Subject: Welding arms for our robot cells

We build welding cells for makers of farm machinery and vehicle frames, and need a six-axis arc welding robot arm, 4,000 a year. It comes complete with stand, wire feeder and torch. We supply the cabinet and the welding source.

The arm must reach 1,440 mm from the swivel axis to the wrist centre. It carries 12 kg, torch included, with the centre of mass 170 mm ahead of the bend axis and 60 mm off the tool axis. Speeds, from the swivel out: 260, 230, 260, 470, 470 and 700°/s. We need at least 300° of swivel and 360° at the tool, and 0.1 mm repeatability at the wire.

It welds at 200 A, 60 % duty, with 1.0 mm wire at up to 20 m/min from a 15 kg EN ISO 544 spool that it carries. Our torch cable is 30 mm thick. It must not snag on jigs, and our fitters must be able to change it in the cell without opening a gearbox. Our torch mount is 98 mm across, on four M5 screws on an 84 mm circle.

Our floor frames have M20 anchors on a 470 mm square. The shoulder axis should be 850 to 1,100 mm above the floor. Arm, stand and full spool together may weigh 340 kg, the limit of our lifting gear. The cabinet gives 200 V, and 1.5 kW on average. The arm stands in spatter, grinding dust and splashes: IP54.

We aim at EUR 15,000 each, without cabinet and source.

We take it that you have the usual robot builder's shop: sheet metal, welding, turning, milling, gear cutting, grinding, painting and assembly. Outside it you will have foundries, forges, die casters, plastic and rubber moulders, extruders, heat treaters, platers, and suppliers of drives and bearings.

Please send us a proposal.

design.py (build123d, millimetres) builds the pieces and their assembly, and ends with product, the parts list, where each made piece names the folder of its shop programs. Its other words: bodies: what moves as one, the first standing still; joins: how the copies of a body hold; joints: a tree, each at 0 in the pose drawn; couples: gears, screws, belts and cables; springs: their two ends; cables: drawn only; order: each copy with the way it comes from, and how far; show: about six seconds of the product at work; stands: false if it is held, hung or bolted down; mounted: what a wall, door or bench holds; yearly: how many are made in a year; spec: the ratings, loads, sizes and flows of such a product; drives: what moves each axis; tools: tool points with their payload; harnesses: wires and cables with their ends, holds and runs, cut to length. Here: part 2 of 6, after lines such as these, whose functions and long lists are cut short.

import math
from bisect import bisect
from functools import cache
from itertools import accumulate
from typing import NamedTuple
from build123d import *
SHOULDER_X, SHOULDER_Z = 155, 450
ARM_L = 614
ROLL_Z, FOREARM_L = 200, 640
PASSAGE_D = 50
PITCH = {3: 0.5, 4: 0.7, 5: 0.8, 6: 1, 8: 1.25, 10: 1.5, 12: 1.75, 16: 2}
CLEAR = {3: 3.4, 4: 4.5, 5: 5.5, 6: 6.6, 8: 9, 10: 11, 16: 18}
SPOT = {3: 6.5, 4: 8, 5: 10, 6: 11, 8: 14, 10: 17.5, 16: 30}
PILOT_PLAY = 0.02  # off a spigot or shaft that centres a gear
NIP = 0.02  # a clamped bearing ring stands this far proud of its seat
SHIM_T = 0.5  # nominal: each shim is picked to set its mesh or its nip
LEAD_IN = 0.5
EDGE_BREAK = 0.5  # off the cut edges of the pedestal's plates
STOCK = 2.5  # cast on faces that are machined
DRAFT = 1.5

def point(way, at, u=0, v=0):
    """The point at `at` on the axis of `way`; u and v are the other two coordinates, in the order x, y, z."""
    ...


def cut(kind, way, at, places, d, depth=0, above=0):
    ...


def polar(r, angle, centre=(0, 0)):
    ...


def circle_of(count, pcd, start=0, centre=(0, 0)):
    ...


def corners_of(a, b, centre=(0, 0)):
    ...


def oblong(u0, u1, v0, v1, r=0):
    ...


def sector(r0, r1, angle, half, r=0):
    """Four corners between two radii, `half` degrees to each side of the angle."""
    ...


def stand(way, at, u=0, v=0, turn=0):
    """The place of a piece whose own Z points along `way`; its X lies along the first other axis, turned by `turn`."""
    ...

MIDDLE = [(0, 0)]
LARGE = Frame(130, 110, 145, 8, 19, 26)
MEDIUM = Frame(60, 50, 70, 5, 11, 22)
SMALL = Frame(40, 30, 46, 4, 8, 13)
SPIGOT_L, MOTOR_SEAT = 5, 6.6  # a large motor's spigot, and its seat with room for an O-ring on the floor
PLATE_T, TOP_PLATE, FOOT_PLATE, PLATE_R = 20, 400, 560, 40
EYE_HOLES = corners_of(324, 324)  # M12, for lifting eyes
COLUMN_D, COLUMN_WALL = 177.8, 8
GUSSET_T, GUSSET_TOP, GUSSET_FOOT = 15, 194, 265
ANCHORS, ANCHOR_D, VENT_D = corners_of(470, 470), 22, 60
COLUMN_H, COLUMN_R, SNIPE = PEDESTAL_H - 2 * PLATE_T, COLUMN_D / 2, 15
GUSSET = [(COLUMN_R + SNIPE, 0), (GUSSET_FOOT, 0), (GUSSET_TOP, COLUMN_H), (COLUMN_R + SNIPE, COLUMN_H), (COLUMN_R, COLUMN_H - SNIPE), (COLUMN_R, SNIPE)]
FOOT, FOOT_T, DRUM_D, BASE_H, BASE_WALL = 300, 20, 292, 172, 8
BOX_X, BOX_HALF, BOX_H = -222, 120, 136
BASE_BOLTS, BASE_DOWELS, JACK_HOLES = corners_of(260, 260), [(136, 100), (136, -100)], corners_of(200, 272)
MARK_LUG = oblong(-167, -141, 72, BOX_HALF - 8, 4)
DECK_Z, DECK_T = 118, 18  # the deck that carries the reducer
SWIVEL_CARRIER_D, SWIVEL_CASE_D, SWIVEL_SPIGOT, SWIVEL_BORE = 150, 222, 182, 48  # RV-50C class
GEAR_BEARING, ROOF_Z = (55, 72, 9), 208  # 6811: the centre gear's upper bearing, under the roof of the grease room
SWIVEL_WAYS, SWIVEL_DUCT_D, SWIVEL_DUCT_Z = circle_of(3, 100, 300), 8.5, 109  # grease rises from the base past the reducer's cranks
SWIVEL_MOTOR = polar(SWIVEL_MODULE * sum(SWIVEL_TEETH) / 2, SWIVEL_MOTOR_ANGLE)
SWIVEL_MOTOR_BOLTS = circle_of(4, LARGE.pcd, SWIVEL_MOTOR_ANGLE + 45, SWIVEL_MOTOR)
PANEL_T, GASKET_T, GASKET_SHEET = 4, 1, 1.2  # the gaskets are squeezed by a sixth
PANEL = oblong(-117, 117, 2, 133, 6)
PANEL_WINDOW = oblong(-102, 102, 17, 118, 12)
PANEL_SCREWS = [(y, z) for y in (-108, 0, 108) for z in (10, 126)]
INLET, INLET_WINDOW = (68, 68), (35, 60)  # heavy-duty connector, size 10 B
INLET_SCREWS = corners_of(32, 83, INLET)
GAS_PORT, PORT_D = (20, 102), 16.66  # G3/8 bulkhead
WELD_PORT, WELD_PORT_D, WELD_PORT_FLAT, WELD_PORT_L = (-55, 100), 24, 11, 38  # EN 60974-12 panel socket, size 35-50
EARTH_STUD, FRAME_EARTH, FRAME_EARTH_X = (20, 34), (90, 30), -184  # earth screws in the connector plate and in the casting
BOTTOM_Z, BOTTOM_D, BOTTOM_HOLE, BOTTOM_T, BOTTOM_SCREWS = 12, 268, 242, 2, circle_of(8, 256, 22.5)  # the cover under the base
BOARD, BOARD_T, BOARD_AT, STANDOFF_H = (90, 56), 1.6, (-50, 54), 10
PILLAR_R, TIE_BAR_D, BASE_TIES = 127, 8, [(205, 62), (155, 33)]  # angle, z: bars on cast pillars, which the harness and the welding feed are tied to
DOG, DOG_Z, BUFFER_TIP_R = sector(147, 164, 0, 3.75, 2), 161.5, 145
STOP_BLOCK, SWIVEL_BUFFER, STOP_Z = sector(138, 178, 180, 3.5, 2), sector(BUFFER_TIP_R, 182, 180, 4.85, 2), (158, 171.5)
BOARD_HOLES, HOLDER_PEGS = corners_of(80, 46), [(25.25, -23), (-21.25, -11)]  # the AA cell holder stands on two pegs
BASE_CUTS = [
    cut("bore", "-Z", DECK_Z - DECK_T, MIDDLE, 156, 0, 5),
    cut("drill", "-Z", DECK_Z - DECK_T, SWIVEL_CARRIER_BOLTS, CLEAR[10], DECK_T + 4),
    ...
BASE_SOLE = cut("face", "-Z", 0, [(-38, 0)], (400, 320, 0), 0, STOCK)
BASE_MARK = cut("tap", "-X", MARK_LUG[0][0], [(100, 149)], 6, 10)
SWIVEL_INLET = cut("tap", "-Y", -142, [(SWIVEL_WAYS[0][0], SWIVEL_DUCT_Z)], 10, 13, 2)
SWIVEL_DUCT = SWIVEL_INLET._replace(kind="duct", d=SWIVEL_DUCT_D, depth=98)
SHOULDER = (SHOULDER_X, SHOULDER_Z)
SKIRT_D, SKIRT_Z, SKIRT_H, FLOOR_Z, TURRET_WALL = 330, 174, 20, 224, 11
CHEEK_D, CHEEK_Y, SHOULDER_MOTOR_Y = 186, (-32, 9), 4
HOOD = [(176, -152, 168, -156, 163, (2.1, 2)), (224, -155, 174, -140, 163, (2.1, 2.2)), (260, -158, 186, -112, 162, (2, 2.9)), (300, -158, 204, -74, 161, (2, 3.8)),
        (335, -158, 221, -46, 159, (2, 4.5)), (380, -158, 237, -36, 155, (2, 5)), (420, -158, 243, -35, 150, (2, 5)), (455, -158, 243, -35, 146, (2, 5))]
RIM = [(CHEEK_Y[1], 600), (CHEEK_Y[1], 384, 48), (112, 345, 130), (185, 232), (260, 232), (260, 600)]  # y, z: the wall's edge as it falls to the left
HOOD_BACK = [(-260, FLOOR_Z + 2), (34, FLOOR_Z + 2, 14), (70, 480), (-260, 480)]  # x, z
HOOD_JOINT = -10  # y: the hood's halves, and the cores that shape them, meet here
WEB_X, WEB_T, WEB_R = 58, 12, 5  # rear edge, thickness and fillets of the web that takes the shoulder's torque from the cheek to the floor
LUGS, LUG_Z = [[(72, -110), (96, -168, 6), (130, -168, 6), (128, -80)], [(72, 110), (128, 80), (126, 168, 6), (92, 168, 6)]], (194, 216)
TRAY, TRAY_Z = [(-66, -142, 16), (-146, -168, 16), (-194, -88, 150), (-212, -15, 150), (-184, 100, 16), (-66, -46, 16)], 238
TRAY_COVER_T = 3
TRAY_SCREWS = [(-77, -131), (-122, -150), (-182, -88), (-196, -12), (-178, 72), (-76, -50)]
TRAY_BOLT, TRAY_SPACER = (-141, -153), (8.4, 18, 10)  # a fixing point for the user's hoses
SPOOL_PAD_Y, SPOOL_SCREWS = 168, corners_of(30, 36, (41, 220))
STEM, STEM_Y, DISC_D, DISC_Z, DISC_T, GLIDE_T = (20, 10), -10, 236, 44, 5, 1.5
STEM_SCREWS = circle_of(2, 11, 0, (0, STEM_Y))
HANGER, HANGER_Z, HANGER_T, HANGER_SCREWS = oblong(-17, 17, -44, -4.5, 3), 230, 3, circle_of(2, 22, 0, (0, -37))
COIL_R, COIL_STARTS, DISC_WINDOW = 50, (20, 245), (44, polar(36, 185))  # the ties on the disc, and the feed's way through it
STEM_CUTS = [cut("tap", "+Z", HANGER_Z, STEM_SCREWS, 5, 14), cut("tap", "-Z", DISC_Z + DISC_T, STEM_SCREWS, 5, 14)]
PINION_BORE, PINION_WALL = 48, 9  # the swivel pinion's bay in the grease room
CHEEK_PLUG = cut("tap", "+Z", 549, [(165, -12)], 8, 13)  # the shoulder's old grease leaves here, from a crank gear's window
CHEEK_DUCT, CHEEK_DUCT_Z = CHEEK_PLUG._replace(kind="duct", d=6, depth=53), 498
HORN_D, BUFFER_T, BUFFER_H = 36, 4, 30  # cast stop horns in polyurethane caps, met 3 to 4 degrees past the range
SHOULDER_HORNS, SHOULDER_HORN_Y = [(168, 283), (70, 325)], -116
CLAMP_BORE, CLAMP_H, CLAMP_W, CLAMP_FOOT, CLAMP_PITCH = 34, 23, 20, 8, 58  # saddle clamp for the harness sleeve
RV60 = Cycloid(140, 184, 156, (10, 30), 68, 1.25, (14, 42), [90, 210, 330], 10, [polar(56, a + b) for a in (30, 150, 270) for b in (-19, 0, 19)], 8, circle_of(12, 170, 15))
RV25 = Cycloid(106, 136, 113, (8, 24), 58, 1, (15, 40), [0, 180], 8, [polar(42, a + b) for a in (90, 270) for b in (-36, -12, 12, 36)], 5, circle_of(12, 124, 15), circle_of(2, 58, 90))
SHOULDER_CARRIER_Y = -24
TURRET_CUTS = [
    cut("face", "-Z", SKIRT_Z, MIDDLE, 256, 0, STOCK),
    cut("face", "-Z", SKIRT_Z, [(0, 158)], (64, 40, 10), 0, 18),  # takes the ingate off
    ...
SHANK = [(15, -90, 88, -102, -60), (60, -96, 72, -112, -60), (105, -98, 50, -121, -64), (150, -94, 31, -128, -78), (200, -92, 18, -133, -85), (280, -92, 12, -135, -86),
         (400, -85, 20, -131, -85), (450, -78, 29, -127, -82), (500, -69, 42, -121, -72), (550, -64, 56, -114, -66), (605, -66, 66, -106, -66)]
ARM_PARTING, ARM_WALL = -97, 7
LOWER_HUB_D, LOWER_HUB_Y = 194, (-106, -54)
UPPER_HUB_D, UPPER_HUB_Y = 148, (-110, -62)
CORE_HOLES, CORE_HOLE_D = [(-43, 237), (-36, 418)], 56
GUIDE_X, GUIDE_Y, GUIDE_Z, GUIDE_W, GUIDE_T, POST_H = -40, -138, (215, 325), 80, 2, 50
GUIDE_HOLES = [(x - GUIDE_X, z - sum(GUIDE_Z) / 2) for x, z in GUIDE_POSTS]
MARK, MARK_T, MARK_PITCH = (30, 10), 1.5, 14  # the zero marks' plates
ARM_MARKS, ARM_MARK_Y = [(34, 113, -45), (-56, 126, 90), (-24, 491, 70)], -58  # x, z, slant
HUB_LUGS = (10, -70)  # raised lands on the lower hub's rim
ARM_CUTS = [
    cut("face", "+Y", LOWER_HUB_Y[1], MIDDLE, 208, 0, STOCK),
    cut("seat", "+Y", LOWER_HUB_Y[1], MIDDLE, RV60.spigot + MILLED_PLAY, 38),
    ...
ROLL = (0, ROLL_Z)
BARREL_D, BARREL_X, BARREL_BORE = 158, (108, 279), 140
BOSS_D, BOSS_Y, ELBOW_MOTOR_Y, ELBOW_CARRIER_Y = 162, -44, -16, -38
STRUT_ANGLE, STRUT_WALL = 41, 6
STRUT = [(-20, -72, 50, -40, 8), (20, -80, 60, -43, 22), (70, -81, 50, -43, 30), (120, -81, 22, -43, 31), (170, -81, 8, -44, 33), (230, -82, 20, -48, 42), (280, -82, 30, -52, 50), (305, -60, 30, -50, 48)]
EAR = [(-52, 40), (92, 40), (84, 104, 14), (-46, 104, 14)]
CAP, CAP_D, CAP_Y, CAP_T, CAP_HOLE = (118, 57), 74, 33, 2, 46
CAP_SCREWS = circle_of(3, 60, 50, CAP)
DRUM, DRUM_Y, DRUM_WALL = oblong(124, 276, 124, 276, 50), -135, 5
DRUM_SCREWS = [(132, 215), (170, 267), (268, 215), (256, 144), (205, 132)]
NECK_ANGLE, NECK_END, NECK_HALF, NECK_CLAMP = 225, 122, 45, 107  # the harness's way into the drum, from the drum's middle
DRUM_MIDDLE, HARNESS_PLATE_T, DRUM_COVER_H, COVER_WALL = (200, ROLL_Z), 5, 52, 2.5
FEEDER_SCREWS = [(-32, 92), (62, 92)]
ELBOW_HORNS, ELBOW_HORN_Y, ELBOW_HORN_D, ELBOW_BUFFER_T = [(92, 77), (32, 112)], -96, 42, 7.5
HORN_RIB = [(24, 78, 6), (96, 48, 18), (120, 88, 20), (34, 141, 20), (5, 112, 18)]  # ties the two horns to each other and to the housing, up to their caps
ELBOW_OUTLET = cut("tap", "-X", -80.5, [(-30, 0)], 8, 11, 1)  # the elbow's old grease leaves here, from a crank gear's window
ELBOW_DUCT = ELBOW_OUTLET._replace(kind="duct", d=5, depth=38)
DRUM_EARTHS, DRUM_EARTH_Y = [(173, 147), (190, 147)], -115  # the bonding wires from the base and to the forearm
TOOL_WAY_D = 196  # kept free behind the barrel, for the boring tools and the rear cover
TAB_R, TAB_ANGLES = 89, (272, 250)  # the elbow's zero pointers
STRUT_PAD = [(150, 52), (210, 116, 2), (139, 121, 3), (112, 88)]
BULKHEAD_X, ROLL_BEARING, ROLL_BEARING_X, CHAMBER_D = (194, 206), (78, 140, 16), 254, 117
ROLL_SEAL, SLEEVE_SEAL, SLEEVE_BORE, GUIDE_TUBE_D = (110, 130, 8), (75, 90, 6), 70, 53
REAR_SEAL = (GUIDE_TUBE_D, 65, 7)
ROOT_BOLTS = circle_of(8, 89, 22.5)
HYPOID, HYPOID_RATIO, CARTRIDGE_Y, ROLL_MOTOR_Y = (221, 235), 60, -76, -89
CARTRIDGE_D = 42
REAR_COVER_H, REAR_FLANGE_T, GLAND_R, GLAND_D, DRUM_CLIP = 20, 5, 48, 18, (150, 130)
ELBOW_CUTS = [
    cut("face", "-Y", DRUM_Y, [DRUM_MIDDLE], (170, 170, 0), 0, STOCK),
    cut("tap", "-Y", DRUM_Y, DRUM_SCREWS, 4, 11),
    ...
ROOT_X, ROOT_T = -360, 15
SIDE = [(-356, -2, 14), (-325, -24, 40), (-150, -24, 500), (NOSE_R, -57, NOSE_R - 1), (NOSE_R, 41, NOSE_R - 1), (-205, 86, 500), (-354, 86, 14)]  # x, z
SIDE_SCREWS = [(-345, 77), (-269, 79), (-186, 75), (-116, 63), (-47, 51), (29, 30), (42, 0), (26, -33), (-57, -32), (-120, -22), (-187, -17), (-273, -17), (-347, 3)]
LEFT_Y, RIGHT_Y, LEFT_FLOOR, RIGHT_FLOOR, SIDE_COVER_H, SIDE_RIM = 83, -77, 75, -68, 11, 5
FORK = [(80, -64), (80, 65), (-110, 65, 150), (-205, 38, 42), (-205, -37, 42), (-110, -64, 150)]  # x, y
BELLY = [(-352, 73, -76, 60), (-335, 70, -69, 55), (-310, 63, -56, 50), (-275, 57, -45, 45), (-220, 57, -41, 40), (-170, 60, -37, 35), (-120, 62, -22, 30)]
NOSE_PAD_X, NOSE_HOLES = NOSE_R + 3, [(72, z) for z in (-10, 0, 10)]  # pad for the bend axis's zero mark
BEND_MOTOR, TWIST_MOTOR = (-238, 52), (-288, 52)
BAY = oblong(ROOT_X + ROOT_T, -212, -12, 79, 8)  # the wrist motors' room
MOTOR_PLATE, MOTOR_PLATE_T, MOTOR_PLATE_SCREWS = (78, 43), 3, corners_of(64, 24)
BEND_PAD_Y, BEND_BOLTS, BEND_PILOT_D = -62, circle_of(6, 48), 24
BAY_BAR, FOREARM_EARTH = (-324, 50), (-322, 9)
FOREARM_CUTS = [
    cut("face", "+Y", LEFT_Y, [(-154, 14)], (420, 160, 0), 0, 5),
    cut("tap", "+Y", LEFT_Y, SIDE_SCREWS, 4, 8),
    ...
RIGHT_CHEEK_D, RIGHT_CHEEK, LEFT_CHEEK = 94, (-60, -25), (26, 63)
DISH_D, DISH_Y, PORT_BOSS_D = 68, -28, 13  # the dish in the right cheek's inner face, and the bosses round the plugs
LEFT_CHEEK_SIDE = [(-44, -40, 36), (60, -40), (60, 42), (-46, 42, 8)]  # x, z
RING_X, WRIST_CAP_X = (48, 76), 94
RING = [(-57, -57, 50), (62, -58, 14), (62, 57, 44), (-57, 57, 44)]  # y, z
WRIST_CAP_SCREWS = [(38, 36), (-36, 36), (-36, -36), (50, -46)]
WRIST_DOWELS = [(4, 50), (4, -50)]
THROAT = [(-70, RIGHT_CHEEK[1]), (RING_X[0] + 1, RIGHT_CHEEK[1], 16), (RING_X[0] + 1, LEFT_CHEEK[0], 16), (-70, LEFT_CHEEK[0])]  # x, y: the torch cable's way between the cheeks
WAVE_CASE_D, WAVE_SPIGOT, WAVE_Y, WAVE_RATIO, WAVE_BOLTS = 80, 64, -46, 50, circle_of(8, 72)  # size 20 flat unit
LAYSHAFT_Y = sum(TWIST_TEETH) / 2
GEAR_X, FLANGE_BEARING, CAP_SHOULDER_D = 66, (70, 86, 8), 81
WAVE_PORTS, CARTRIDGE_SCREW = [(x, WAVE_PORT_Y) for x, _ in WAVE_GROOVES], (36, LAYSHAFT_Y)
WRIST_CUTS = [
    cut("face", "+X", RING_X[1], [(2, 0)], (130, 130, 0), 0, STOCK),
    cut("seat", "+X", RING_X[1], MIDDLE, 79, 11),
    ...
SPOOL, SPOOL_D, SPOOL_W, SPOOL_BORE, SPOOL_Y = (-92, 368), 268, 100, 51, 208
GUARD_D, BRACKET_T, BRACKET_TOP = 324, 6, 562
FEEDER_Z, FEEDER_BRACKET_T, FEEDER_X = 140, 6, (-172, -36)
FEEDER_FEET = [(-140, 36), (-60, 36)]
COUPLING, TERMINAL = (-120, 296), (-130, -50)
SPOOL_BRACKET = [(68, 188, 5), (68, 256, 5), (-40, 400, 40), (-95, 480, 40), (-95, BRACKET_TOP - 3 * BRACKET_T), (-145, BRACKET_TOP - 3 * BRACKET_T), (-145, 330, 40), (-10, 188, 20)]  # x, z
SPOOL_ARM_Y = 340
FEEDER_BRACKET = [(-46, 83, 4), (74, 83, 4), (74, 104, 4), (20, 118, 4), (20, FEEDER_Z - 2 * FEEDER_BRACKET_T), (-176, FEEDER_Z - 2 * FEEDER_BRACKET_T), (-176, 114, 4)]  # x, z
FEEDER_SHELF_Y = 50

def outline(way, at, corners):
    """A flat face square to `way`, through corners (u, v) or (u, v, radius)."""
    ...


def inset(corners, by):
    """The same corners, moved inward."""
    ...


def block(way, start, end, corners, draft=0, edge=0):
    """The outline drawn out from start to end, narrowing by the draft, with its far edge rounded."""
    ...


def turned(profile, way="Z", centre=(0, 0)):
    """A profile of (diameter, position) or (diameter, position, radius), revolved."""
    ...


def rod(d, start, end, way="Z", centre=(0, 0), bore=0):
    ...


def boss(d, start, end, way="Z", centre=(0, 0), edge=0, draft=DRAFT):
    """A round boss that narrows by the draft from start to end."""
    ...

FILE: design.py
def cutter(feature):
    """What one place of a machined feature takes away, under z = 0."""
    kind, _, _, d, depth, above = feature
    top = above + 0.5
    if isinstance(d, tuple):
        return block("Z", -depth, top, oblong(-d[0] / 2, d[0] / 2, -d[1] / 2, d[1] / 2, d[2]))
    if kind == "tap":
        core, drilled = d - PITCH[d], depth + 2 * PITCH[d]
        return turned([(0, top), (d, top), (d, -depth), (core, -depth), (core, -drilled), (0, -drilled - 0.18 * core)])
    if kind == "duct":
        return turned([(0, top), (d, top), (d, -depth), (0, -depth - 0.18 * d)])
    if kind == "seat":
        return turned([(0, top), (d + 2 * LEAD_IN, top), (d + 2 * LEAD_IN, 0), (d, -LEAD_IN), (d, -depth), (0, -depth)])
    return rod(d, -depth, top)


def machine(*features):
    """Cuts machined features out of the part that is being built."""
    for feature in features:
        tool = cutter(feature)
        add([Pos(p) * stand(feature.way, 0) * tool for p in feature.points], mode=Mode.SUBTRACT)


def section(x, y0, y1, z0, z1, n, mid):
    """The outline across X at x: y0 to y1 wide at height mid, z0 to z1 high; n is its fullness above and below. Both halves lean in by twice the draft."""
    y, half, edges = (y0 + y1) / 2, (y1 - y0) / 2, []
    for high, power in zip((z1 - mid, z0 - mid), n):
        lean = math.tan(math.radians(2 * DRAFT)) * abs(high)
        turns = [k * math.pi / 400 for k in range(401)]
        rise = [abs(math.sin(t)) ** (2 / power) if 0 < k < 400 else 0 for k, t in enumerate(turns)]
        fine = [Vector(x, y + (half - lean * r) * math.copysign(abs(math.cos(t)) ** (2 / power), math.cos(t)), mid + high * r) for t, r in zip(turns, rise)]
        run = [0, *accumulate((b - a).length for a, b in zip(fine, fine[1:]))]
        spots = [(bisect(run, s := run[-1] * k / 16) - 1, s) for k in range(1, 16)]
        points = [fine[0], *(fine[i] + (fine[i + 1] - fine[i]) * ((s - run[i]) / (run[i + 1] - run[i])) for i, s in spots), fine[-1]]
        ways = [Vector(0, -lean, way * high).normalized() * (run[-1] / 16) for way in (1, -1)]
        edges.append(Edge.make_spline(points, ways, parameters=list(range(17)), scale=False))
    return Wire(edges)


def even(rows, count=18):
    """Rows at even steps, on curves that pass through the given ones and never overshoot them."""
    flat = [(*r[:5], *r[5], r[6]) for r in rows]
    steps = [b[0] - a[0] for a, b in zip(flat, flat[1:])]
    rates = [[(v - u) / h for u, v in zip(a, b)] for a, b, h in zip(flat, flat[1:], steps)]
    slopes = [rates[0], *([2 * p * q / (p + q) if p * q > 0 else 0 for p, q in zip(a, b)] for a, b in zip(rates, rates[1:])), rates[-1]]
    out = []
    for i in range(count):
        s, k = i * sum(steps) / (count - 1), 0
        while k < len(steps) - 1 and s > steps[k]:
            s, k = s - steps[k], k + 1
        t, h = s / steps[k], steps[k]
        r = [(1 + 2 * t) * (1 - t) ** 2 * a + t * (1 - t) ** 2 * h * p + t * t * (3 - 2 * t) * b + t * t * (t - 1) * h * q for a, b, p, q in zip(flat[k], flat[k + 1], slopes[k], slopes[k + 1])]
        out.append((*r[:5], (r[5], r[6]), r[7]))
    return out


def sculpted(rows, wall=0, at=Plane.XY):
    """A smooth loft along X through rows (x, y0, y1, z0, z1, fullness, mid); with a wall, the room inside it."""
    rows = [(x, y0 + wall, y1 - wall, z0 + wall, z1 - wall, n, mid) for x, y0, y1, z0, z1, n, mid in rows]
    return Solid.make_loft([at * section(*r) for r in even(rows)])


UPRIGHT = Plane(origin=(0, 0, 0), x_dir=(0, 0, 1), z_dir=(0, 1, 0))  # rows run along Z, their width along X
SLANTED = Plane(origin=(0, 0, 0), x_dir=point("Y", 0, *polar(1, STRUT_ANGLE)), z_dir=(0, -1, 0))


# ================================================================ castings: outer body, cored room, machining
def horn(root, tip, centre, d=HORN_D):
    return boss(d, tip, root, "Y", centre, 0, -DRAFT)


@cache
def base_body():
    with BuildPart() as part:
        add(turned([(0, -STOCK), (DRUM_D + 5, -STOCK), (DRUM_D + 3, FOOT_T + 2), (DRUM_D, FOOT_T + 10, 20), (DRUM_D - 6, BASE_H + STOCK), (0, BASE_H + STOCK)]))
        side = [(-40, BOX_HALF - 9), (-148, BOX_HALF - 9, 6), (-156, BOX_HALF + 2, 8), (BOX_X - 5, BOX_HALF + 2, 8)]
        add(block("Z", -STOCK, BOX_H, side + [(x, -y, *r) for x, y, *r in side[::-1]], 1.1, 4))
        fillet([e for e in part.edges(Select.NEW) if e.center().Z > 0], 5)
        add(block("Z", -STOCK, FOOT_T, oblong(-FOOT / 2, FOOT / 2, -FOOT / 2, FOOT / 2, 14), DRAFT, 2))
        add(block("Z", FOOT_T - 2, 160, inset(MARK_LUG, -2.5), 1.1, 2))  # pillar for the zero mark
        add([block("Z", BOX_H - 2, STOP_Z[0], oblong(-188, -138, -24, 24, 6), DRAFT, 2), block("Z", *STOP_Z, STOP_BLOCK, DRAFT)])  # swivel stop
    return part.part


@cache
def base_rooms():
    bore = DRUM_D - 2 * BASE_WALL
    with BuildPart() as under:
        add(turned([(0, -30), (bore - 4, -30), (bore, -STOCK), (bore - 4, DECK_Z - 10, 8), (190, DECK_Z - 10, 8), (160, DECK_Z - DECK_T - STOCK, 8), (0, DECK_Z - DECK_T - STOCK)]))
        add(block("X", BOX_X - 5, BOX_X + 18, PANEL_WINDOW))
        add(block("X", BOX_X + 16, -162, oblong(-110, 110, 9, BOX_H - BASE_WALL, 10), 0, 6))
        add(block("X", -175, -60, oblong(-96, 96, 12, 96, 12)))
        for (angle, z), side in zip(BASE_TIES, (1, -1)):
            add(Rot(0, 0, angle) * (rod(12, BOTTOM_Z, DECK_Z, "Z", (PILLAR_R + 1, 18 * side)) + rod(TIE_BAR_D, 18 * side, -10 * side, "Y", (PILLAR_R, z))), mode=Mode.SUBTRACT)
        add(rod(22, -FOOT / 2, -60, "Y", (SWIVEL_WAYS[0][0], SWIVEL_DUCT_Z)), mode=Mode.SUBTRACT)  # rib round the grease duct
        add(rod(DRUM_D, BOTTOM_Z - STOCK, BOTTOM_Z + 12, bore=BOTTOM_HOLE), mode=Mode.SUBTRACT)  # ledge for the bottom cover
        add(block("X", FRAME_EARTH_X - STOCK, -150, oblong(FRAME_EARTH[0] - 12, BOX_HALF, 0, FRAME_EARTH[1] + 8, 6)), mode=Mode.SUBTRACT)  # earth boss
    with BuildPart() as well:
        add(turned([(0, BASE_H + 25), (bore - 10, BASE_H + 25), (bore - 6, BASE_H + STOCK), (bore - 10, DECK_Z + 1, 8), (184, DECK_Z + 1), (176, DECK_Z + 4), (0, DECK_Z + 4)]))
        add(rod(42, DECK_Z - DECK_T - STOCK, DECK_Z + 6))
    return under.part, well.part


def make_base():
    with BuildPart() as part:
        add(base_body())
        add(base_rooms(), mode=Mode.SUBTRACT)
        machine(BASE_SOLE, *BASE_CUTS, BASE_MARK, SWIVEL_INLET, SWIVEL_DUCT)
    return part.part


def hood(wall=0):
    return sculpted([(*row, HOOD_JOINT) for row in HOOD], wall, UPRIGHT)


def stop_dog():
    return block("Z", SKIRT_Z + 1, DOG_Z, DOG, DRAFT, 1)


@cache
def turret_body():
    with BuildPart() as part:
        add(hood())
        add(block("X", -300, 300, RIM), mode=Mode.SUBTRACT)
        fillet([e for e in part.edges(Select.NEW) if e.center().Z < HOOD[-1][0] - 1], 4)
        add(block("Y", -300, 300, HOOD_BACK), mode=Mode.SUBTRACT)
        add(turned([(0, SKIRT_Z - STOCK), (SKIRT_D, SKIRT_Z - STOCK), (SKIRT_D - 2, SKIRT_Z + SKIRT_H, 8), (270, SKIRT_Z + 2 * SKIRT_H), (0, SKIRT_Z + 2 * SKIRT_H)]))
        add(turned([(0, CHEEK_Y[0] - STOCK), (CHEEK_D, CHEEK_Y[0] - STOCK), (CHEEK_D + 2, HOOD_JOINT), (CHEEK_D, CHEEK_Y[1] + 1, 7), (0, CHEEK_Y[1] + 1)], "Y", SHOULDER))
        add([block("Z", *LUG_Z, lug, DRAFT, 3) for lug in LUGS])
        add(block("Z", LUG_Z[0], TRAY_Z + STOCK, inset(TRAY, -1), DRAFT))
        add(block("Y", 140, SPOOL_PAD_Y + STOCK, oblong(4, 68, 190, 262, 8), DRAFT))
        add(block("Z", 196, FLOOR_Z + 1, oblong(-50, 32, -144, -90, 8), DRAFT))  # under the harness clamp
        add(block("Z", FLOOR_Z, HANGER_Z + STOCK, oblong(-19, 19, -45, -28, 4), DRAFT))  # under the stem's hanger
        add([boss(24, SKIRT_Z + 14, FLOOR_Z + 1, "Z", at) for at in SWIVEL_MOTOR_BOLTS if math.hypot(*at) > 140])
        add([block("Y", -30, -2, oblong(104, 134, 520, 566, 5), DRAFT, 3), block("Y", -20, -10, [(130, 541), (155, 541), (130, 563)], DRAFT)])  # lug for the zero mark, and its gusset
        add([block("Z", 528, 545, oblong(128, 188, -27, 3, 5), DRAFT, 2), boss(22, 530, 549, "Z", CHEEK_PLUG.points[0][:2], 2)])
        add([stop_dog(), *[horn(-30, SHOULDER_HORN_Y, at) for at in SHOULDER_HORNS]])
    return part.part


@cache
def turret_rooms():
    with BuildPart() as bay:
        add(block("X", 20, 300, [(-200, FLOOR_Z + 3), (138, FLOOR_Z + 3), (138, 275), (200, 275), (200, 440), (12, 440), (12, 345, 20), (-200, 180 + 60)]))
        add(block("Z", FLOOR_Z, SHOULDER_Z, oblong(WEB_X, 260, HOOD_JOINT - WEB_T / 2, HOOD_JOINT + WEB_T / 2, WEB_R)), mode=Mode.SUBTRACT)
        fillet(bay.edges(Select.NEW), WEB_R)
        add(hood(TURRET_WALL), mode=Mode.INTERSECT)
        add([rod(HORN_D + 14, SHOULDER_HORN_Y, -32, "Y", at) for at in SHOULDER_HORNS], mode=Mode.SUBTRACT)
        outer, seat, face = CHEEK_Y[0] - STOCK, SHOULDER_CARRIER_Y - STOCK, SHOULDER_MOTOR_Y + STOCK
        add(turned([(0, outer - 14), (207, outer - 14), (207, outer), (RV60.carrier - 5, outer), (RV60.carrier - 5, seat), (30, seat), (30, face - MOTOR_SEAT), (LARGE.spigot - 5, face - MOTOR_SEAT), (LARGE.spigot - 5, face),
                    (166, face), (166, 80), (0, 80)], "Y", SHOULDER))
        add(rod(167, FLOOR_Z + 3, TRAY_Z + 4, "Z", SWIVEL_MOTOR))
    with BuildPart() as under:
        add(turned([(230, SKIRT_Z - STOCK), (SKIRT_D + 20, SKIRT_Z - STOCK), (SKIRT_D + 20, SKIRT_Z), (290, SKIRT_Z), (262, 206, 8), (234, 206, 5)]))
        add(boss(PINION_BORE + 2 * PINION_WALL + 1, 210, SKIRT_Z + 4, "Z", SWIVEL_MOTOR, 4), mode=Mode.SUBTRACT)  # keeps the grease room shut round the pinion
        add(turned([(0, SKIRT_Z - 30), (SKIRT_D + 20, SKIRT_Z - 30), (SKIRT_D + 20, SKIRT_Z - STOCK), (SWIVEL_SPIGOT - 2 * STOCK, SKIRT_Z - STOCK), (SWIVEL_SPIGOT - 8, ROOF_Z, 5), (0, ROOF_Z)]))
        add(rod(GEAR_BEARING[1] + 14, ROOF_Z - GEAR_BEARING[2], ROOF_Z, bore=GEAR_BEARING[1] - 2 * STOCK), mode=Mode.SUBTRACT)  # the centre gear's bearing boss
        add([stop_dog(), *[boss(20, 210, 204.5, "Z", at, 2) for at in SWIVEL_MOTOR_BOLTS if math.hypot(*at) < 80]], mode=Mode.SUBTRACT)
    return bay.part, under.part, block("Z", TRAY_Z + STOCK, 213, inset(TRAY, 17), 3)


def make_turret():
    with BuildPart() as part:
        add(turret_body())
        add(turret_rooms(), mode=Mode.SUBTRACT)
        machine(*TURRET_CUTS, CHEEK_PLUG, CHEEK_DUCT)
    return part.part


def shank(wall=0):
    return sculpted([(*row, (7, 4), ARM_PARTING - wall) for row in SHANK], wall, UPRIGHT)


def arm_hub(d, sides, z):
    outer, inner = sides
    return turned([(0, outer), (d, outer, 5), (d + 1, ARM_PARTING), (d - 2, inner + STOCK), (0, inner + STOCK)], "Y", (0, z))


def mark_pads():
    a, b = MARK[0] / 2 + 4, MARK[1] / 2 + 5
    return [stand("-Y", 0, *mark) * block("Z", -ARM_PARTING, -ARM_MARK_Y - STOCK, oblong(-a, a, -b, b, 7), 3, 2) for mark in ARM_MARKS]


@cache
def lower_arm_body():
    with BuildPart() as part:
        add(shank())
        add([arm_hub(LOWER_HUB_D, LOWER_HUB_Y, 0), arm_hub(UPPER_HUB_D, UPPER_HUB_Y, ARM_L)])
        add([arm_hub(LOWER_HUB_D + 5, LOWER_HUB_Y, 0) & block("Y", -120, 0, sector(80, 120, a, 12)) for a in HUB_LUGS])
        add(block("Y", -112, GUIDE_Y - STOCK, oblong(GUIDE_X - 43, GUIDE_X + 43, GUIDE_Z[0] - 1, GUIDE_Z[1] + 1, 6), DRAFT))
        add(mark_pads())
    return part.part


@cache
def lower_arm_rooms():
    with BuildPart() as hollow:
        add(shank(ARM_WALL))
        add(block("Y", -200, 0, [(-150, 30), (-44, 88, 60), (-10, 98, 60), (150, 98), (150, 536), (-150, 536)]), mode=Mode.INTERSECT)
        add([boss(CORE_HOLE_D + 1, -104, -50, "Y", at) for at in CORE_HOLES])
    return hollow.part, boss(RV60.spigot - 2 * STOCK, LOWER_HUB_Y[1] + STOCK, -95, "Y", (0, 0), 2), boss(RV25.spigot - 2 * STOCK, UPPER_HUB_Y[1] + STOCK, -99, "Y", (0, ARM_L), 2)


def make_lower_arm():
    with BuildPart() as part:
        add(lower_arm_body())
        add(lower_arm_rooms(), mode=Mode.SUBTRACT)
        machine(*ARM_CUTS)
    return part.part


def strut(wall=0):
    return sculpted([(u, v0, v1, -left, -right, (5, 5), 0) for u, v0, v1, right, left in STRUT[2 * bool(wall):]], wall, SLANTED)


def horn_rib():
    return block("Y", BOSS_Y + 14, ELBOW_HORN_Y + BUFFER_H - ELBOW_BUFFER_T + 1, HORN_RIB, DRAFT) + horn(BOSS_Y + 14, ELBOW_HORN_Y, ELBOW_HORNS[1], ELBOW_HORN_D)


@cache
def elbow_housing_body():
    with BuildPart() as part:
        add(rod(BARREL_D, 60, 340, "X", ROLL))
        add(strut())
        fillet(part.edges(Select.NEW), 12)
        add(block("Y", 0, DRUM_Y - STOCK, inset(DRUM, -2), 1.1))
        for end, out in zip(BARREL_X, (-1, 1)):
            add(turned([(0, end + out * 5), (BARREL_D + 12, end + out * 2), (BARREL_D + 12, end + out * 70), (0, end + out * 70)], "X", ROLL), mode=Mode.SUBTRACT)
        add(boss(BOSS_D, ELBOW_MOTOR_Y + STOCK, BOSS_Y - STOCK, "Y", (0, 0), 6))
        add(block("Y", ELBOW_MOTOR_Y + STOCK, BOSS_Y + 2, EAR, DRAFT, 3))
        add(horn(ELBOW_MOTOR_Y - 2, ELBOW_HORN_Y, ELBOW_HORNS[0], ELBOW_HORN_D))
        add(horn_rib() - rod(TOOL_WAY_D, -20, 100, "X", ROLL))
        add(block("Y", ELBOW_MOTOR_Y + STOCK, BOSS_Y + 11, sector(70, TAB_R + 11, sum(TAB_ANGLES) / 2, 17, 5), DRAFT, 2))
        add(Pos(0, 2, 0) * strut() & block("Y", 15, 60, STRUT_PAD))
        add(block("Y", 70, BARREL_D / 2 + 3, oblong(262, 276, ROLL_Z - 24, ROLL_Z + 24, 3), 3, 1))  # pad for the roll axis's zero mark
        add(boss(CAP_D + 2, 0, CAP_Y + STOCK, "Y", CAP))
        add([block("Y", 0, s * 44, oblong(138, 160, ROLL_Z + 56, ROLL_Z + 90, 6), 3, 3) for s in (-1, 1)])  # pad for the user's equipment
    return part.part


@cache
def elbow_housing_rooms():
    with BuildPart() as gearcase:
        add(rod(BARREL_D - 12, BULKHEAD_X[0] - STOCK, BARREL_X[1], "X", ROLL))
        add(rod(BARREL_D - 4, ROLL_BEARING_X - 8, BARREL_X[1], "X", ROLL))
        add(block("Y", 0, CARTRIDGE_Y - STOCK, oblong(HYPOID[0] - 32, 290, HYPOID[1] - 32, 290, 6)))
    with BuildPart() as ways:
        add(block("Y", -30, DRUM_Y - 25, inset(DRUM, DRUM_WALL)))
        add([rod(14, -20, DRUM_Y - STOCK, "Y", at) for at in DRUM_SCREWS], mode=Mode.SUBTRACT)
        add(block("Y", DRUM_EARTH_Y + 14, DRUM_EARTH_Y - 1.5, oblong(165, 202, 120, 153, 5)), mode=Mode.SUBTRACT)  # earth boss
        add(strut(STRUT_WALL) - rod(184, -60, 60, "Y") - block("Y", -22, 60, oblong(0, 82, 24, 132)) - rod(2 * HORN_D, -60, -26, "Y", ELBOW_HORNS[0]) - rod(CAP_D, CAP_Y - 12, 60, "Y", CAP))
        add(gearcase.part, mode=Mode.SUBTRACT)
        add(rod(BARREL_BORE, BARREL_X[0] - 25, BULKHEAD_X[0] - STOCK, "X", ROLL))
        add([block("Y", CARTRIDGE_Y - STOCK, DRUM_Y - 10, oblong(HYPOID[0] - 34, HYPOID[0] + 33.5, HYPOID[1] - 34, HYPOID[1] + 33.5, 10)), rod(CARTRIDGE_D - 2 * STOCK, -59.5, CARTRIDGE_Y - 5, "Y", HYPOID)])
        add(block("Y", -40, CARTRIDGE_Y - 5, oblong(HYPOID[0] - 17, HYPOID[0] + 17, HYPOID[1] + 26, HYPOID[1] + 36, 4)))
        add(rod(CAP_HOLE, 0, CAP_Y + 25, "Y", CAP))
    with BuildPart() as chamber:
        add(turned([(0, BULKHEAD_X[0] - STOCK), (74, BULKHEAD_X[0] - STOCK), (74, BULKHEAD_X[1] + STOCK), (CHAMBER_D - 5, BULKHEAD_X[1] + STOCK), (CHAMBER_D - 5, ROLL_BEARING_X + STOCK),
                    (ROLL_BEARING[1] - 5, ROLL_BEARING_X + STOCK), (ROLL_BEARING[1] - 5, BARREL_X[1] + 40), (0, BARREL_X[1] + 40)], "X", ROLL))
    with BuildPart() as motor_bay:
        add(rod(168, ELBOW_MOTOR_Y + STOCK, 50, "Y"))
        add([block("Y", ELBOW_MOTOR_Y + STOCK, 50, corners) for corners in (oblong(-60, 77.5, 30, 126, 10), [(40, -45), (72, -15), (92, -38), (62, -72)])])
    return ways.part, chamber.part, motor_bay.part


def make_elbow_housing():
    with BuildPart() as part:
        add(elbow_housing_body())
        add(elbow_housing_rooms(), mode=Mode.SUBTRACT)
        machine(*ELBOW_CUTS, ELBOW_OUTLET, ELBOW_DUCT)
    return part.part


@cache
def forearm_body():
    with BuildPart() as part:
        add(block("Y", RIGHT_Y - STOCK, LEFT_Y + STOCK, SIDE))
        add(block("Z", -100, 100, FORK), mode=Mode.SUBTRACT)
        fillet(part.edges(Select.NEW), 4)
        add(sculpted([(x, -half, half, bottom, top, (2, 2), 0) for x, half, bottom, top in BELLY]) - block("Z", -100, 100, inset(FORK, -4.5)))
        add(turned([(0, ROOT_X - STOCK), (BARREL_D, ROOT_X - STOCK), (BARREL_D, ROOT_X + 10, 6), (BARREL_D - 24, ROOT_X + 26), (0, ROOT_X + 26)], "X"))
        add(boss(64, RIGHT_FLOOR, BEND_PAD_Y + 2, "Y"))
        add(block("Y", LEFT_Y + STOCK, FORK[1][1] + 1, oblong(36, NOSE_PAD_X, -18, 18, 2), DRAFT, 1))
    return part.part


def belt_pocket(floor, face):
    with BuildPart() as part:
        add(block("Y", face, floor, inset(SIDE, SIDE_RIM)))
        add([rod(11, floor, face, "Y", at) for at in SIDE_SCREWS], mode=Mode.SUBTRACT)
    return part.part


def motor_window(x):
    return oblong(x - 24, x + 24, 14, 73, 4)


@cache
def forearm_rooms():
    left, right = LEFT_Y + STOCK, RIGHT_Y - STOCK
    with BuildPart() as bay:
        add(block("Y", RIGHT_FLOOR + 6, LEFT_FLOOR - 6, BAY))
        add(turned([(0, BAY[0][0] + 1), (126, BAY[0][0] + 1, 5), (98, -310), (78, -278, 5), (0, -278)], "X"))
        add(rod(PASSAGE_D + 11, ROOT_X, -200, "X"), mode=Mode.SUBTRACT)
        add(rod(TIE_BAR_D, RIGHT_Y, LEFT_Y, "Y", BAY_BAR), mode=Mode.SUBTRACT)
        add([belt_pocket(LEFT_FLOOR + 1.5, left), belt_pocket(RIGHT_FLOOR - 1.5, right)])
        add([block("Y", 50, left, motor_window(TWIST_MOTOR[0])), block("Y", -50, right, motor_window(BEND_MOTOR[0]))])
        add([block("Y", 50, left, oblong(-249, -214, 20, 73, 8)), block("Y", -50, right, oblong(-338, -277, 20, 73, 8))])  # hand holes for the plugs
    return bay.part, turned([(0, ROOT_X - 30), (PASSAGE_D - 2, ROOT_X - 30), (PASSAGE_D - 2, ROOT_X + 40), (PASSAGE_D + 1, ROOT_X + 42), (PASSAGE_D + 1, -212), (PASSAGE_D + 12, -195), (0, -195)], "X")

def make_forearm():
    with BuildPart() as part:
        add(forearm_body())
        add(forearm_rooms(), mode=Mode.SUBTRACT)
        machine(*FOREARM_CUTS)
    return part.part


@cache
def wrist_body_body():
    with BuildPart() as part:
        add(block("X", RING_X[1] + STOCK, RING_X[0], RING, DRAFT, 6))
        add(boss(RIGHT_CHEEK_D, RIGHT_CHEEK[0] - STOCK, RIGHT_CHEEK[1] - 1, "Y", (0, 0), 6))
        add(block("Y", -5, -50, [(15, -26), (38, -30, 14), (58, -46), (58, 46), (38, 30, 14), (15, 26)], 12))
        add(block("Y", LEFT_CHEEK[1] + STOCK, LEFT_CHEEK[0] + 0.5, LEFT_CHEEK_SIDE, DRAFT, 4))
        add(block("Y", 30, 5, oblong(20, 58, -38, 40)))
        add([block("Z", -70, 70, THROAT), boss(DISH_D + 4, DISH_Y + 8, DISH_Y, "Y", (0, 0), 1.5, 20)], mode=Mode.SUBTRACT)
        add([boss(PORT_BOSS_D, top - 12, top, "Z", at, 1.5) for at, top in ((WAVE_PORTS[0], 49), (CARTRIDGE_SCREW, 45))])
    return part.part


@cache
def wrist_body_rooms():
    return (turned([(0, 20), (46, 20), (46, GEAR_X + 2), (74, GEAR_X + 2), (74, 100), (0, 100)], "X") + rod(25, -7, 100, "X", (LAYSHAFT_Y, 0)),
            turned([(0, -35), (WAVE_SPIGOT - 5, -35), (WAVE_SPIGOT - 5, WAVE_Y - STOCK), (WAVE_CASE_D - 4, WAVE_Y - STOCK), (WAVE_CASE_D - 4, -90), (0, -90)], "Y"))


def make_wrist_body():
    with BuildPart() as part:
        add(wrist_body_body())
        add(wrist_body_rooms(), mode=Mode.SUBTRACT)
        machine(*WRIST_CUTS)
    return part.part


# ================================================================ covers
def cored_hole(way, centre, start, seat, top, size):
    """A screw's hole and the recess for its head, with draft for the die's pin."""
    return turned([(0, start), (CLEAR[size], start), (CLEAR[size] + 0.4, seat), (SPOT[size], seat), (SPOT[size] + 0.1 * abs(top - seat), top), (0, top)], way, centre)


SIDE_SEAT = 6.5


def to_side_edge(width, start, end, draft):
    """Slots from the side cover's screws out through its nearest edge; the screw at the nose's tip has none."""
    edge, half = outline("Z", 0, SIDE).outer_wire(), width / 2
    ways = [(at, edge.closest_points(at)[0] - Vector(at)) for at in SIDE_SCREWS if at != max(SIDE_SCREWS)]
    return [stand("+Y", 0, *at, -math.degrees(math.atan2(out.Y, out.X))) * block("Z", start, end, oblong(-1, 16, -half, half), draft) for at, out in ways]


def side_cover_body():
    with BuildPart() as part:
        add(block("Y", 0, SIDE_COVER_H, SIDE, 3, 3))
        add([cored_hole("Y", at, 0, SIDE_SEAT, SIDE_COVER_H, 4) for at in SIDE_SCREWS], mode=Mode.SUBTRACT)
        add(to_side_edge(SPOT[4], SIDE_COVER_H, SIDE_SEAT, 3), mode=Mode.SUBTRACT)
    return part.part


def side_cover_room():
    with BuildPart() as part:
        add(block("Y", 0, SIDE_COVER_H - COVER_WALL, inset(SIDE, 4), 4, 1))
        add([boss(12.5, SIDE_COVER_H, -1, "Y", at, 0, 4) for at in SIDE_SCREWS], mode=Mode.SUBTRACT)
        add(to_side_edge(12.2, SIDE_COVER_H, -1, 4), mode=Mode.SUBTRACT)
    return part.part


@cache
def make_left_cover():
    with BuildPart() as part:
        add(side_cover_body())
        add(side_cover_room(), mode=Mode.SUBTRACT)
    return part.part


def make_right_cover():
    with BuildPart() as part:
        add(make_left_cover())
        mirror(about=Plane.XZ, mode=Mode.REPLACE)
    return part.part


def make_side_gasket():
    with BuildPart() as part:
        add(block("Z", 0, GASKET_SHEET, SIDE))
        add(block("Z", 0, GASKET_SHEET, inset(SIDE, SIDE_RIM)) - [rod(11, 0, GASKET_SHEET, "Z", at) for at in SIDE_SCREWS], mode=Mode.SUBTRACT)
        with Locations(*SIDE_SCREWS):
            Hole(CLEAR[4] / 2)
    return part.part


def on_neck(along, across):
    return polar(across, NECK_ANGLE + 90, polar(along, NECK_ANGLE, DRUM_MIDDLE))


NECK_ROOT = DRUM[0][0] + NECK_HALF * math.sqrt(2)
DRUM_LID = [(*on_neck(NECK_END, NECK_HALF), 14), (NECK_ROOT, DRUM[0][1], 20), *DRUM[1:], (DRUM[0][0], NECK_ROOT, 20), (*on_neck(NECK_END, -NECK_HALF), 14)]
DRUM_EAR, BULGE_X = 3, 257
DRUM_BULGE = [DRUM_LID[0], (BULGE_X, BULGE_X + DRUM[0][1] - NECK_ROOT, 30), (BULGE_X, DRUM[2][1], 32), *DRUM_LID[4:]]
NECK = Pos(point("Y", 0, *DRUM_MIDDLE)) * Rot(0, -NECK_ANGLE, 0)


def drum_mouth(grow=0):
    half, flare = CLAMP_BORE / 2 + 3 + grow, 2.5
    return [(0, -half - flare), (-CLAMP_H - half, -half, half - 1), (-CLAMP_H - half, half, half - 1), (0, half + flare)]


def drum_cover_parts():
    """The cover's outer body, its room, and the mouth for the harness sleeve."""
    scallops = [polar(7, math.degrees(math.atan2(z - DRUM_MIDDLE[1], x - DRUM_MIDDLE[0])), (x, z)) for x, z in DRUM_SCREWS[:2]]
    with BuildPart() as body:
        add(block("Y", 0, -DRUM_EAR, DRUM_LID, DRAFT))
        add(block("Y", -1, -DRUM_COVER_H, inset(DRUM_BULGE, 0.5), DRAFT, 10))
        add([boss(26, -DRUM_COVER_H, -DRUM_EAR, "Y", at, 1) for at in scallops], mode=Mode.SUBTRACT)
    with BuildPart() as room:
        add(block("Y", 0, COVER_WALL - DRUM_COVER_H, inset(DRUM_BULGE, COVER_WALL + 0.5), DRAFT, 10 - COVER_WALL))
        add([boss(26 + 2 * COVER_WALL, -DRUM_COVER_H, 1, "Y", at) for at in scallops], mode=Mode.SUBTRACT)
        add(boss(10, -DRUM_COVER_H, 7 - DRUM_COVER_H, "Y", DRUM_CLIP, 0, 4), mode=Mode.SUBTRACT)
    return body.part, room.part, NECK * block("X", NECK_END - 7, NECK_END + 1, drum_mouth())


DRUM_COVER_CUTS = [cut("drill", "-Y", -DRUM_EAR, DRUM_SCREWS, CLEAR[4], DRUM_EAR), cut("tap", "-Y", -DRUM_COVER_H, [DRUM_CLIP], 4, 9)]


def make_drum_cover():
    body, room, mouth = drum_cover_parts()
    with BuildPart() as part:
        add(body)
        add([room, mouth], mode=Mode.SUBTRACT)
        machine(*DRUM_COVER_CUTS)
    return part.part


REAR_BOSS_H = REAR_SEAL[2] + 3
REAR_COVER_CUTS = [cut("seat", "+Z", REAR_COVER_H, MIDDLE, *REAR_SEAL[1:]), cut("drill", "+Z", REAR_FLANGE_T, circle_of(6, 149, 30), CLEAR[4], REAR_FLANGE_T),
                   cut("drill", "+Z", REAR_COVER_H, [(0, GLAND_R)], GLAND_D, 3)]


def rear_cover_casting():
    top, inner, spigot, bore, seat = REAR_COVER_H, REAR_COVER_H - 3, BARREL_BORE + 0.8, GUIDE_TUBE_D + 4, REAR_SEAL[1]
    return turned([(bore, top - REAR_BOSS_H), (bore + 0.4, top - 6.5), (seat - 1.8, top - 6.5), (seat - 1, top), (132, top, 8), (138, REAR_FLANGE_T, 1), (BARREL_D - 1, REAR_FLANGE_T, 1.5), (BARREL_D, 0),
                   (spigot, 0), (spigot - 0.4, -3), (133, -3), (126, inner, 5), (seat + 6, inner, 1), (seat + 5, top - REAR_BOSS_H)])


def make_rear_cover():
    with BuildPart() as part:
        add(rear_cover_casting())
        machine(*REAR_COVER_CUTS)
    return part.part


WRIST_CAP_CUTS = [
    cut("face", "-X", RING_X[1], [(2, 0)], (130, 130, 0), 0, 1.5),
    cut("seat", "-X", RING_X[1], MIDDLE, FLANGE_BEARING[1] + PILOT_PLAY / 2, FLANGE_BEARING[2] + SHIM_T - NIP),
    cut("bore", "-X", RING_X[1] + FLANGE_BEARING[2], MIDDLE, CAP_SHOULDER_D, 5),
    cut("drill", "-X", RING_X[1], WRIST_CAP_SCREWS, CLEAR[4], 14),
    cut("drill", "+X", WRIST_CAP_X, WRIST_DOWELS, CLEAR[4], 12),
    cut("ream", "+X", WRIST_CAP_X - 12, WRIST_DOWELS, 4, 7),  # at assembly, together with the wrist body's
    cut("seat", "+X", WRIST_CAP_X, MIDDLE, SLEEVE_SEAL[1], SLEEVE_SEAL[2]),
    cut("spot", "+X", WRIST_CAP_X - 5, WRIST_CAP_SCREWS, SPOT[4], 0, 5),
    cut("spot", "+Z", 58.5, [(84, y) for y in (-36, 36)], 10, 0, 2),
    cut("tap", "+Z", 58.5, [(84, y) for y in (-36, 36)], 4, 7),
]


def wrist_cap_casting():
    with BuildPart() as part:
        add(block("X", RING_X[1] - 1.5, WRIST_CAP_X, RING, 2, 3))
        add(block("X", RING_X[1] - 1.5, WRIST_CAP_X - 1, oblong(-46, 46, 40, 60, 5), 2, 2))  # pad for the zero mark
        add(boss(79, RING_X[1] - 1.5, WRIST_CAP_X, "X", (0, 0), 0, 3), mode=Mode.SUBTRACT)
    return part.part


def make_wrist_cap():
    with BuildPart() as part:
        add(wrist_cap_casting())
        machine(*WRIST_CAP_CUTS)
    return part.part


# ================================================================ plate and sheet
def plate(corners, t, *holes):
    """A flat piece on z = 0, with sets of holes (diameter, places)."""
    with BuildPart() as part:
        extrude(outline("Z", 0, corners), t, dir=(0, 0, 1))
        for d, places in holes:
            with Locations(*places):
                Hole(d / 2)
    return part.part


def square(side, r=0):
    return oblong(-side / 2, side / 2, -side / 2, side / 2, r)


def pedestal_plate(side, *holes):
    """A square plate with both edges of its rim broken."""
    with BuildPart() as part:
        add(plate(square(side, PLATE_R), PLATE_T, (VENT_D, MIDDLE), *holes))
        chamfer([edge for face in part.faces().filter_by(Plane.XY) for edge in face.outer_wire().edges()], EDGE_BREAK)
    return part.part


def make_foot_plate():
    return pedestal_plate(FOOT_PLATE, (ANCHOR_D, ANCHORS))


def make_top_plate():
    return pedestal_plate(TOP_PLATE, (16, BASE_BOLTS), (12, BASE_DOWELS + EYE_HOLES))


def make_gusset():
    with BuildPart() as part:
        add(plate(GUSSET, GUSSET_T))
        chamfer(part.edges().sort_by(SortBy.LENGTH)[-2:], EDGE_BREAK)  # its free side; the others are welded
    return part.part


def make_column():
    return rod(COLUMN_D, 0, COLUMN_H, bore=COLUMN_D - 2 * COLUMN_WALL)


BOARD_SCREWS = [(BOARD_AT[0] + u, BOARD_AT[1] + v) for u, v in BOARD_HOLES]


def make_connector_plate():
    with BuildPart() as part:
        add(plate(PANEL, PANEL_T, (CLEAR[5], PANEL_SCREWS), (4, INLET_SCREWS), (17, [GAS_PORT]), (CLEAR[3], BOARD_SCREWS), (4, [EARTH_STUD])))
        add(Pos(WELD_PORT) * d_bore(WELD_PORT_D + 0.4, WELD_PORT_FLAT + 0.2, 0, PANEL_T), mode=Mode.SUBTRACT)
        with BuildSketch():
            with Locations(INLET):
                RectangleRounded(*INLET_WINDOW, 2)
        extrude(amount=PANEL_T, mode=Mode.SUBTRACT)
    return part.part


def make_connector_gasket():
    with BuildPart() as part:
        add(plate(PANEL, GASKET_SHEET, (CLEAR[5], PANEL_SCREWS)))
        add(block("Z", 0, GASKET_SHEET, PANEL_WINDOW), mode=Mode.SUBTRACT)
    return part.part


def make_turret_cover():
    return plate(inset(TRAY, 1), TRAY_COVER_T, (CLEAR[5], TRAY_SCREWS), (CLEAR[8], [TERMINAL, TRAY_BOLT]))


def disc(d, t, *holes):
    """A round flat piece on z = 0, with sets of holes (diameter, places)."""
    with BuildPart() as part:
        with BuildSketch():
            Circle(d / 2)
            for size, places in holes:
                with Locations(*places):
                    Circle(size / 2, mode=Mode.SUBTRACT)
        extrude(amount=t)
    return part.part


def make_elbow_cap():
    return disc(CAP_D, CAP_T, (CLEAR[4], [(x - CAP[0], z - CAP[1]) for x, z in CAP_SCREWS]))


def make_bottom_cover():
    return disc(BOTTOM_D, BOTTOM_T, (CLEAR[4], BOTTOM_SCREWS))


def make_bottom_gasket():
    return disc(BOTTOM_D, GASKET_SHEET, (BOTTOM_HOLE, MIDDLE), (CLEAR[4], BOTTOM_SCREWS))


def make_glide_sheet():  # the welding feed's coil slides on it
    return disc(BOTTOM_D, GLIDE_T, (CLEAR[4], BOTTOM_SCREWS))


def make_harness_disc():
    return disc(DISC_D, DISC_T, (CLEAR[5], STEM_SCREWS), (DISC_WINDOW[0], DISC_WINDOW[1:]), (6, [polar(COIL_R + side * 8, a) for a in COIL_STARTS for side in (-1, 1)]))


def make_harness_hanger():
    return plate(HANGER, HANGER_T, (CLEAR[5], STEM_SCREWS + HANGER_SCREWS))


STEM_SECTION = corners_of(*STEM, (0, STEM_Y))


def make_harness_stem():
    with BuildPart() as part:
        add(block("Z", DISC_Z + DISC_T, HANGER_Z, STEM_SECTION))
        machine(*STEM_CUTS)
    return part.part


def make_ring_shim():  # sets the hypoid pair's backlash
    return disc(106, SHIM_T, (ROLL_BEARING[0] + 0.4, MIDDLE), (CLEAR[5], ROOT_BOLTS))


def make_cartridge_shim():  # sets the hypoid pinion's depth
    return plate(square(MEDIUM.side, 4), SHIM_T, (CARTRIDGE_D + 0.4, MIDDLE), (CLEAR[5], circle_of(4, MEDIUM.pcd, 45)))


def make_flange_shim():  # makes up the width of the flange bearing's outer ring, so that the wrist cap clamps it
    return disc(FLANGE_BEARING[1] - 0.4, SHIM_T, (CAP_SHOULDER_D, MIDDLE))


def make_mark_plate():
    return plate(oblong(-MARK[0] / 2, MARK[0] / 2, -MARK[1] / 2, MARK[1] / 2, 1), MARK_T, (CLEAR[4], circle_of(2, MARK_PITCH)))


def make_mark_tab():
    return plate(oblong(-MARK[1] / 2, MARK[0] - 3, -MARK[1] / 2, MARK[1] / 2, 1), MARK_T, (CLEAR[4], MIDDLE))


NECK_SCREWS = [on_neck(NECK_CLAMP, s * CLAMP_PITCH / 2) for s in (-1, 1)]


def make_harness_plate():
    with BuildPart() as part:
        add(plate(DRUM_LID, HARNESS_PLATE_T, (CLEAR[4], DRUM_SCREWS), (5, NECK_SCREWS)))
        add(block("Z", 0, HARNESS_PLATE_T, [(141, 141, 20), (258, 141, 45), (258, 269, 24), (186, 269, 6), (141, 240, 20)]), mode=Mode.SUBTRACT)
    return part.part


def make_motor_plate():  # its slots tension the belt
    with BuildPart() as part:
        with BuildSketch():
            RectangleRounded(*MOTOR_PLATE, 5)
            Circle(SMALL.spigot / 2 + 0.1, mode=Mode.SUBTRACT)
            with Locations(*circle_of(2, SMALL.pcd, 45)):
                Circle(CLEAR[4] / 2, mode=Mode.SUBTRACT)
            with Locations(*MOTOR_PLATE_SCREWS):
                SlotCenterToCenter(3, CLEAR[4], mode=Mode.SUBTRACT)
        extrude(amount=MOTOR_PLATE_T)
    return part.part


GUIDE_HALF, GUIDE_LEG, GUIDE_CORNER = GUIDE_W / 2 + 4, POST_H + 7, 15


def make_harness_guide():
    """A channel; z = 0 is the inside of its web."""
    half, t, length = GUIDE_HALF, GUIDE_T, GUIDE_Z[1] - GUIDE_Z[0]
    with BuildPart() as part:
        add(block("Y", -length / 2, length / 2, [(-half, -GUIDE_LEG), (-half, 0, 2 * t), (half, 0, 2 * t), (half, -GUIDE_LEG), (half + t, -GUIDE_LEG), (half + t, t, 3 * t), (-half - t, t, 3 * t), (-half - t, -GUIDE_LEG)]))
        add(block("X", -half - t, half + t, [(-length / 2, -GUIDE_LEG, GUIDE_CORNER), (length / 2, -GUIDE_LEG, GUIDE_CORNER), (length / 2, t), (-length / 2, t)]), mode=Mode.INTERSECT)
        with Locations(*GUIDE_HOLES):
            Hole(CLEAR[4] / 2)
    return part.part


def shelf(x0, x1, y, top, reach, t, r):
    """The bend and the level leg of a bracket whose upright leg begins at y."""
    with BuildPart() as part:
        add(rod(2 * (r + t), x0, x1, "X", (y + t + r, top - t - r), 2 * r))
        add(block("X", x0, x1, oblong(y, y + t + r, top - t - r, top)), mode=Mode.INTERSECT)
        add(block("Z", top - t, top, [(x0, y + t + r), (x1, y + t + r), (x1, reach, 5), (x0, reach, 5)]))
    return part.part


def make_spool_bracket():
    y, t = SPOOL_PAD_Y, BRACKET_T
    with BuildPart() as part:
        add(block("Y", y, y + t, SPOOL_BRACKET))
        add(shelf(SPOOL_BRACKET[5][0], SPOOL_BRACKET[4][0], y, BRACKET_TOP, SPOOL_ARM_Y, t, 2 * t))
        machine(cut("drill", "+Y", y + t, SPOOL_SCREWS, CLEAR[8], t), cut("drill", "+Y", y + t, [SPOOL], CLEAR[10], t), cut("drill", "+Z", BRACKET_TOP, [COUPLING], 10, t))
    return part.part


def make_feeder_bracket():
    y, t = ELBOW_MOTOR_Y, FEEDER_BRACKET_T
    with BuildPart() as part:
        add(block("Y", y, y + t, FEEDER_BRACKET))
        add(shelf(FEEDER_BRACKET[5][0], FEEDER_BRACKET[4][0], y, FEEDER_Z, FEEDER_SHELF_Y, t, t))
        machine(cut("drill", "+Y", y + t, FEEDER_SCREWS, CLEAR[8], t), cut("drill", "+Z", FEEDER_Z, FEEDER_FEET, 6, t))
    return part.part
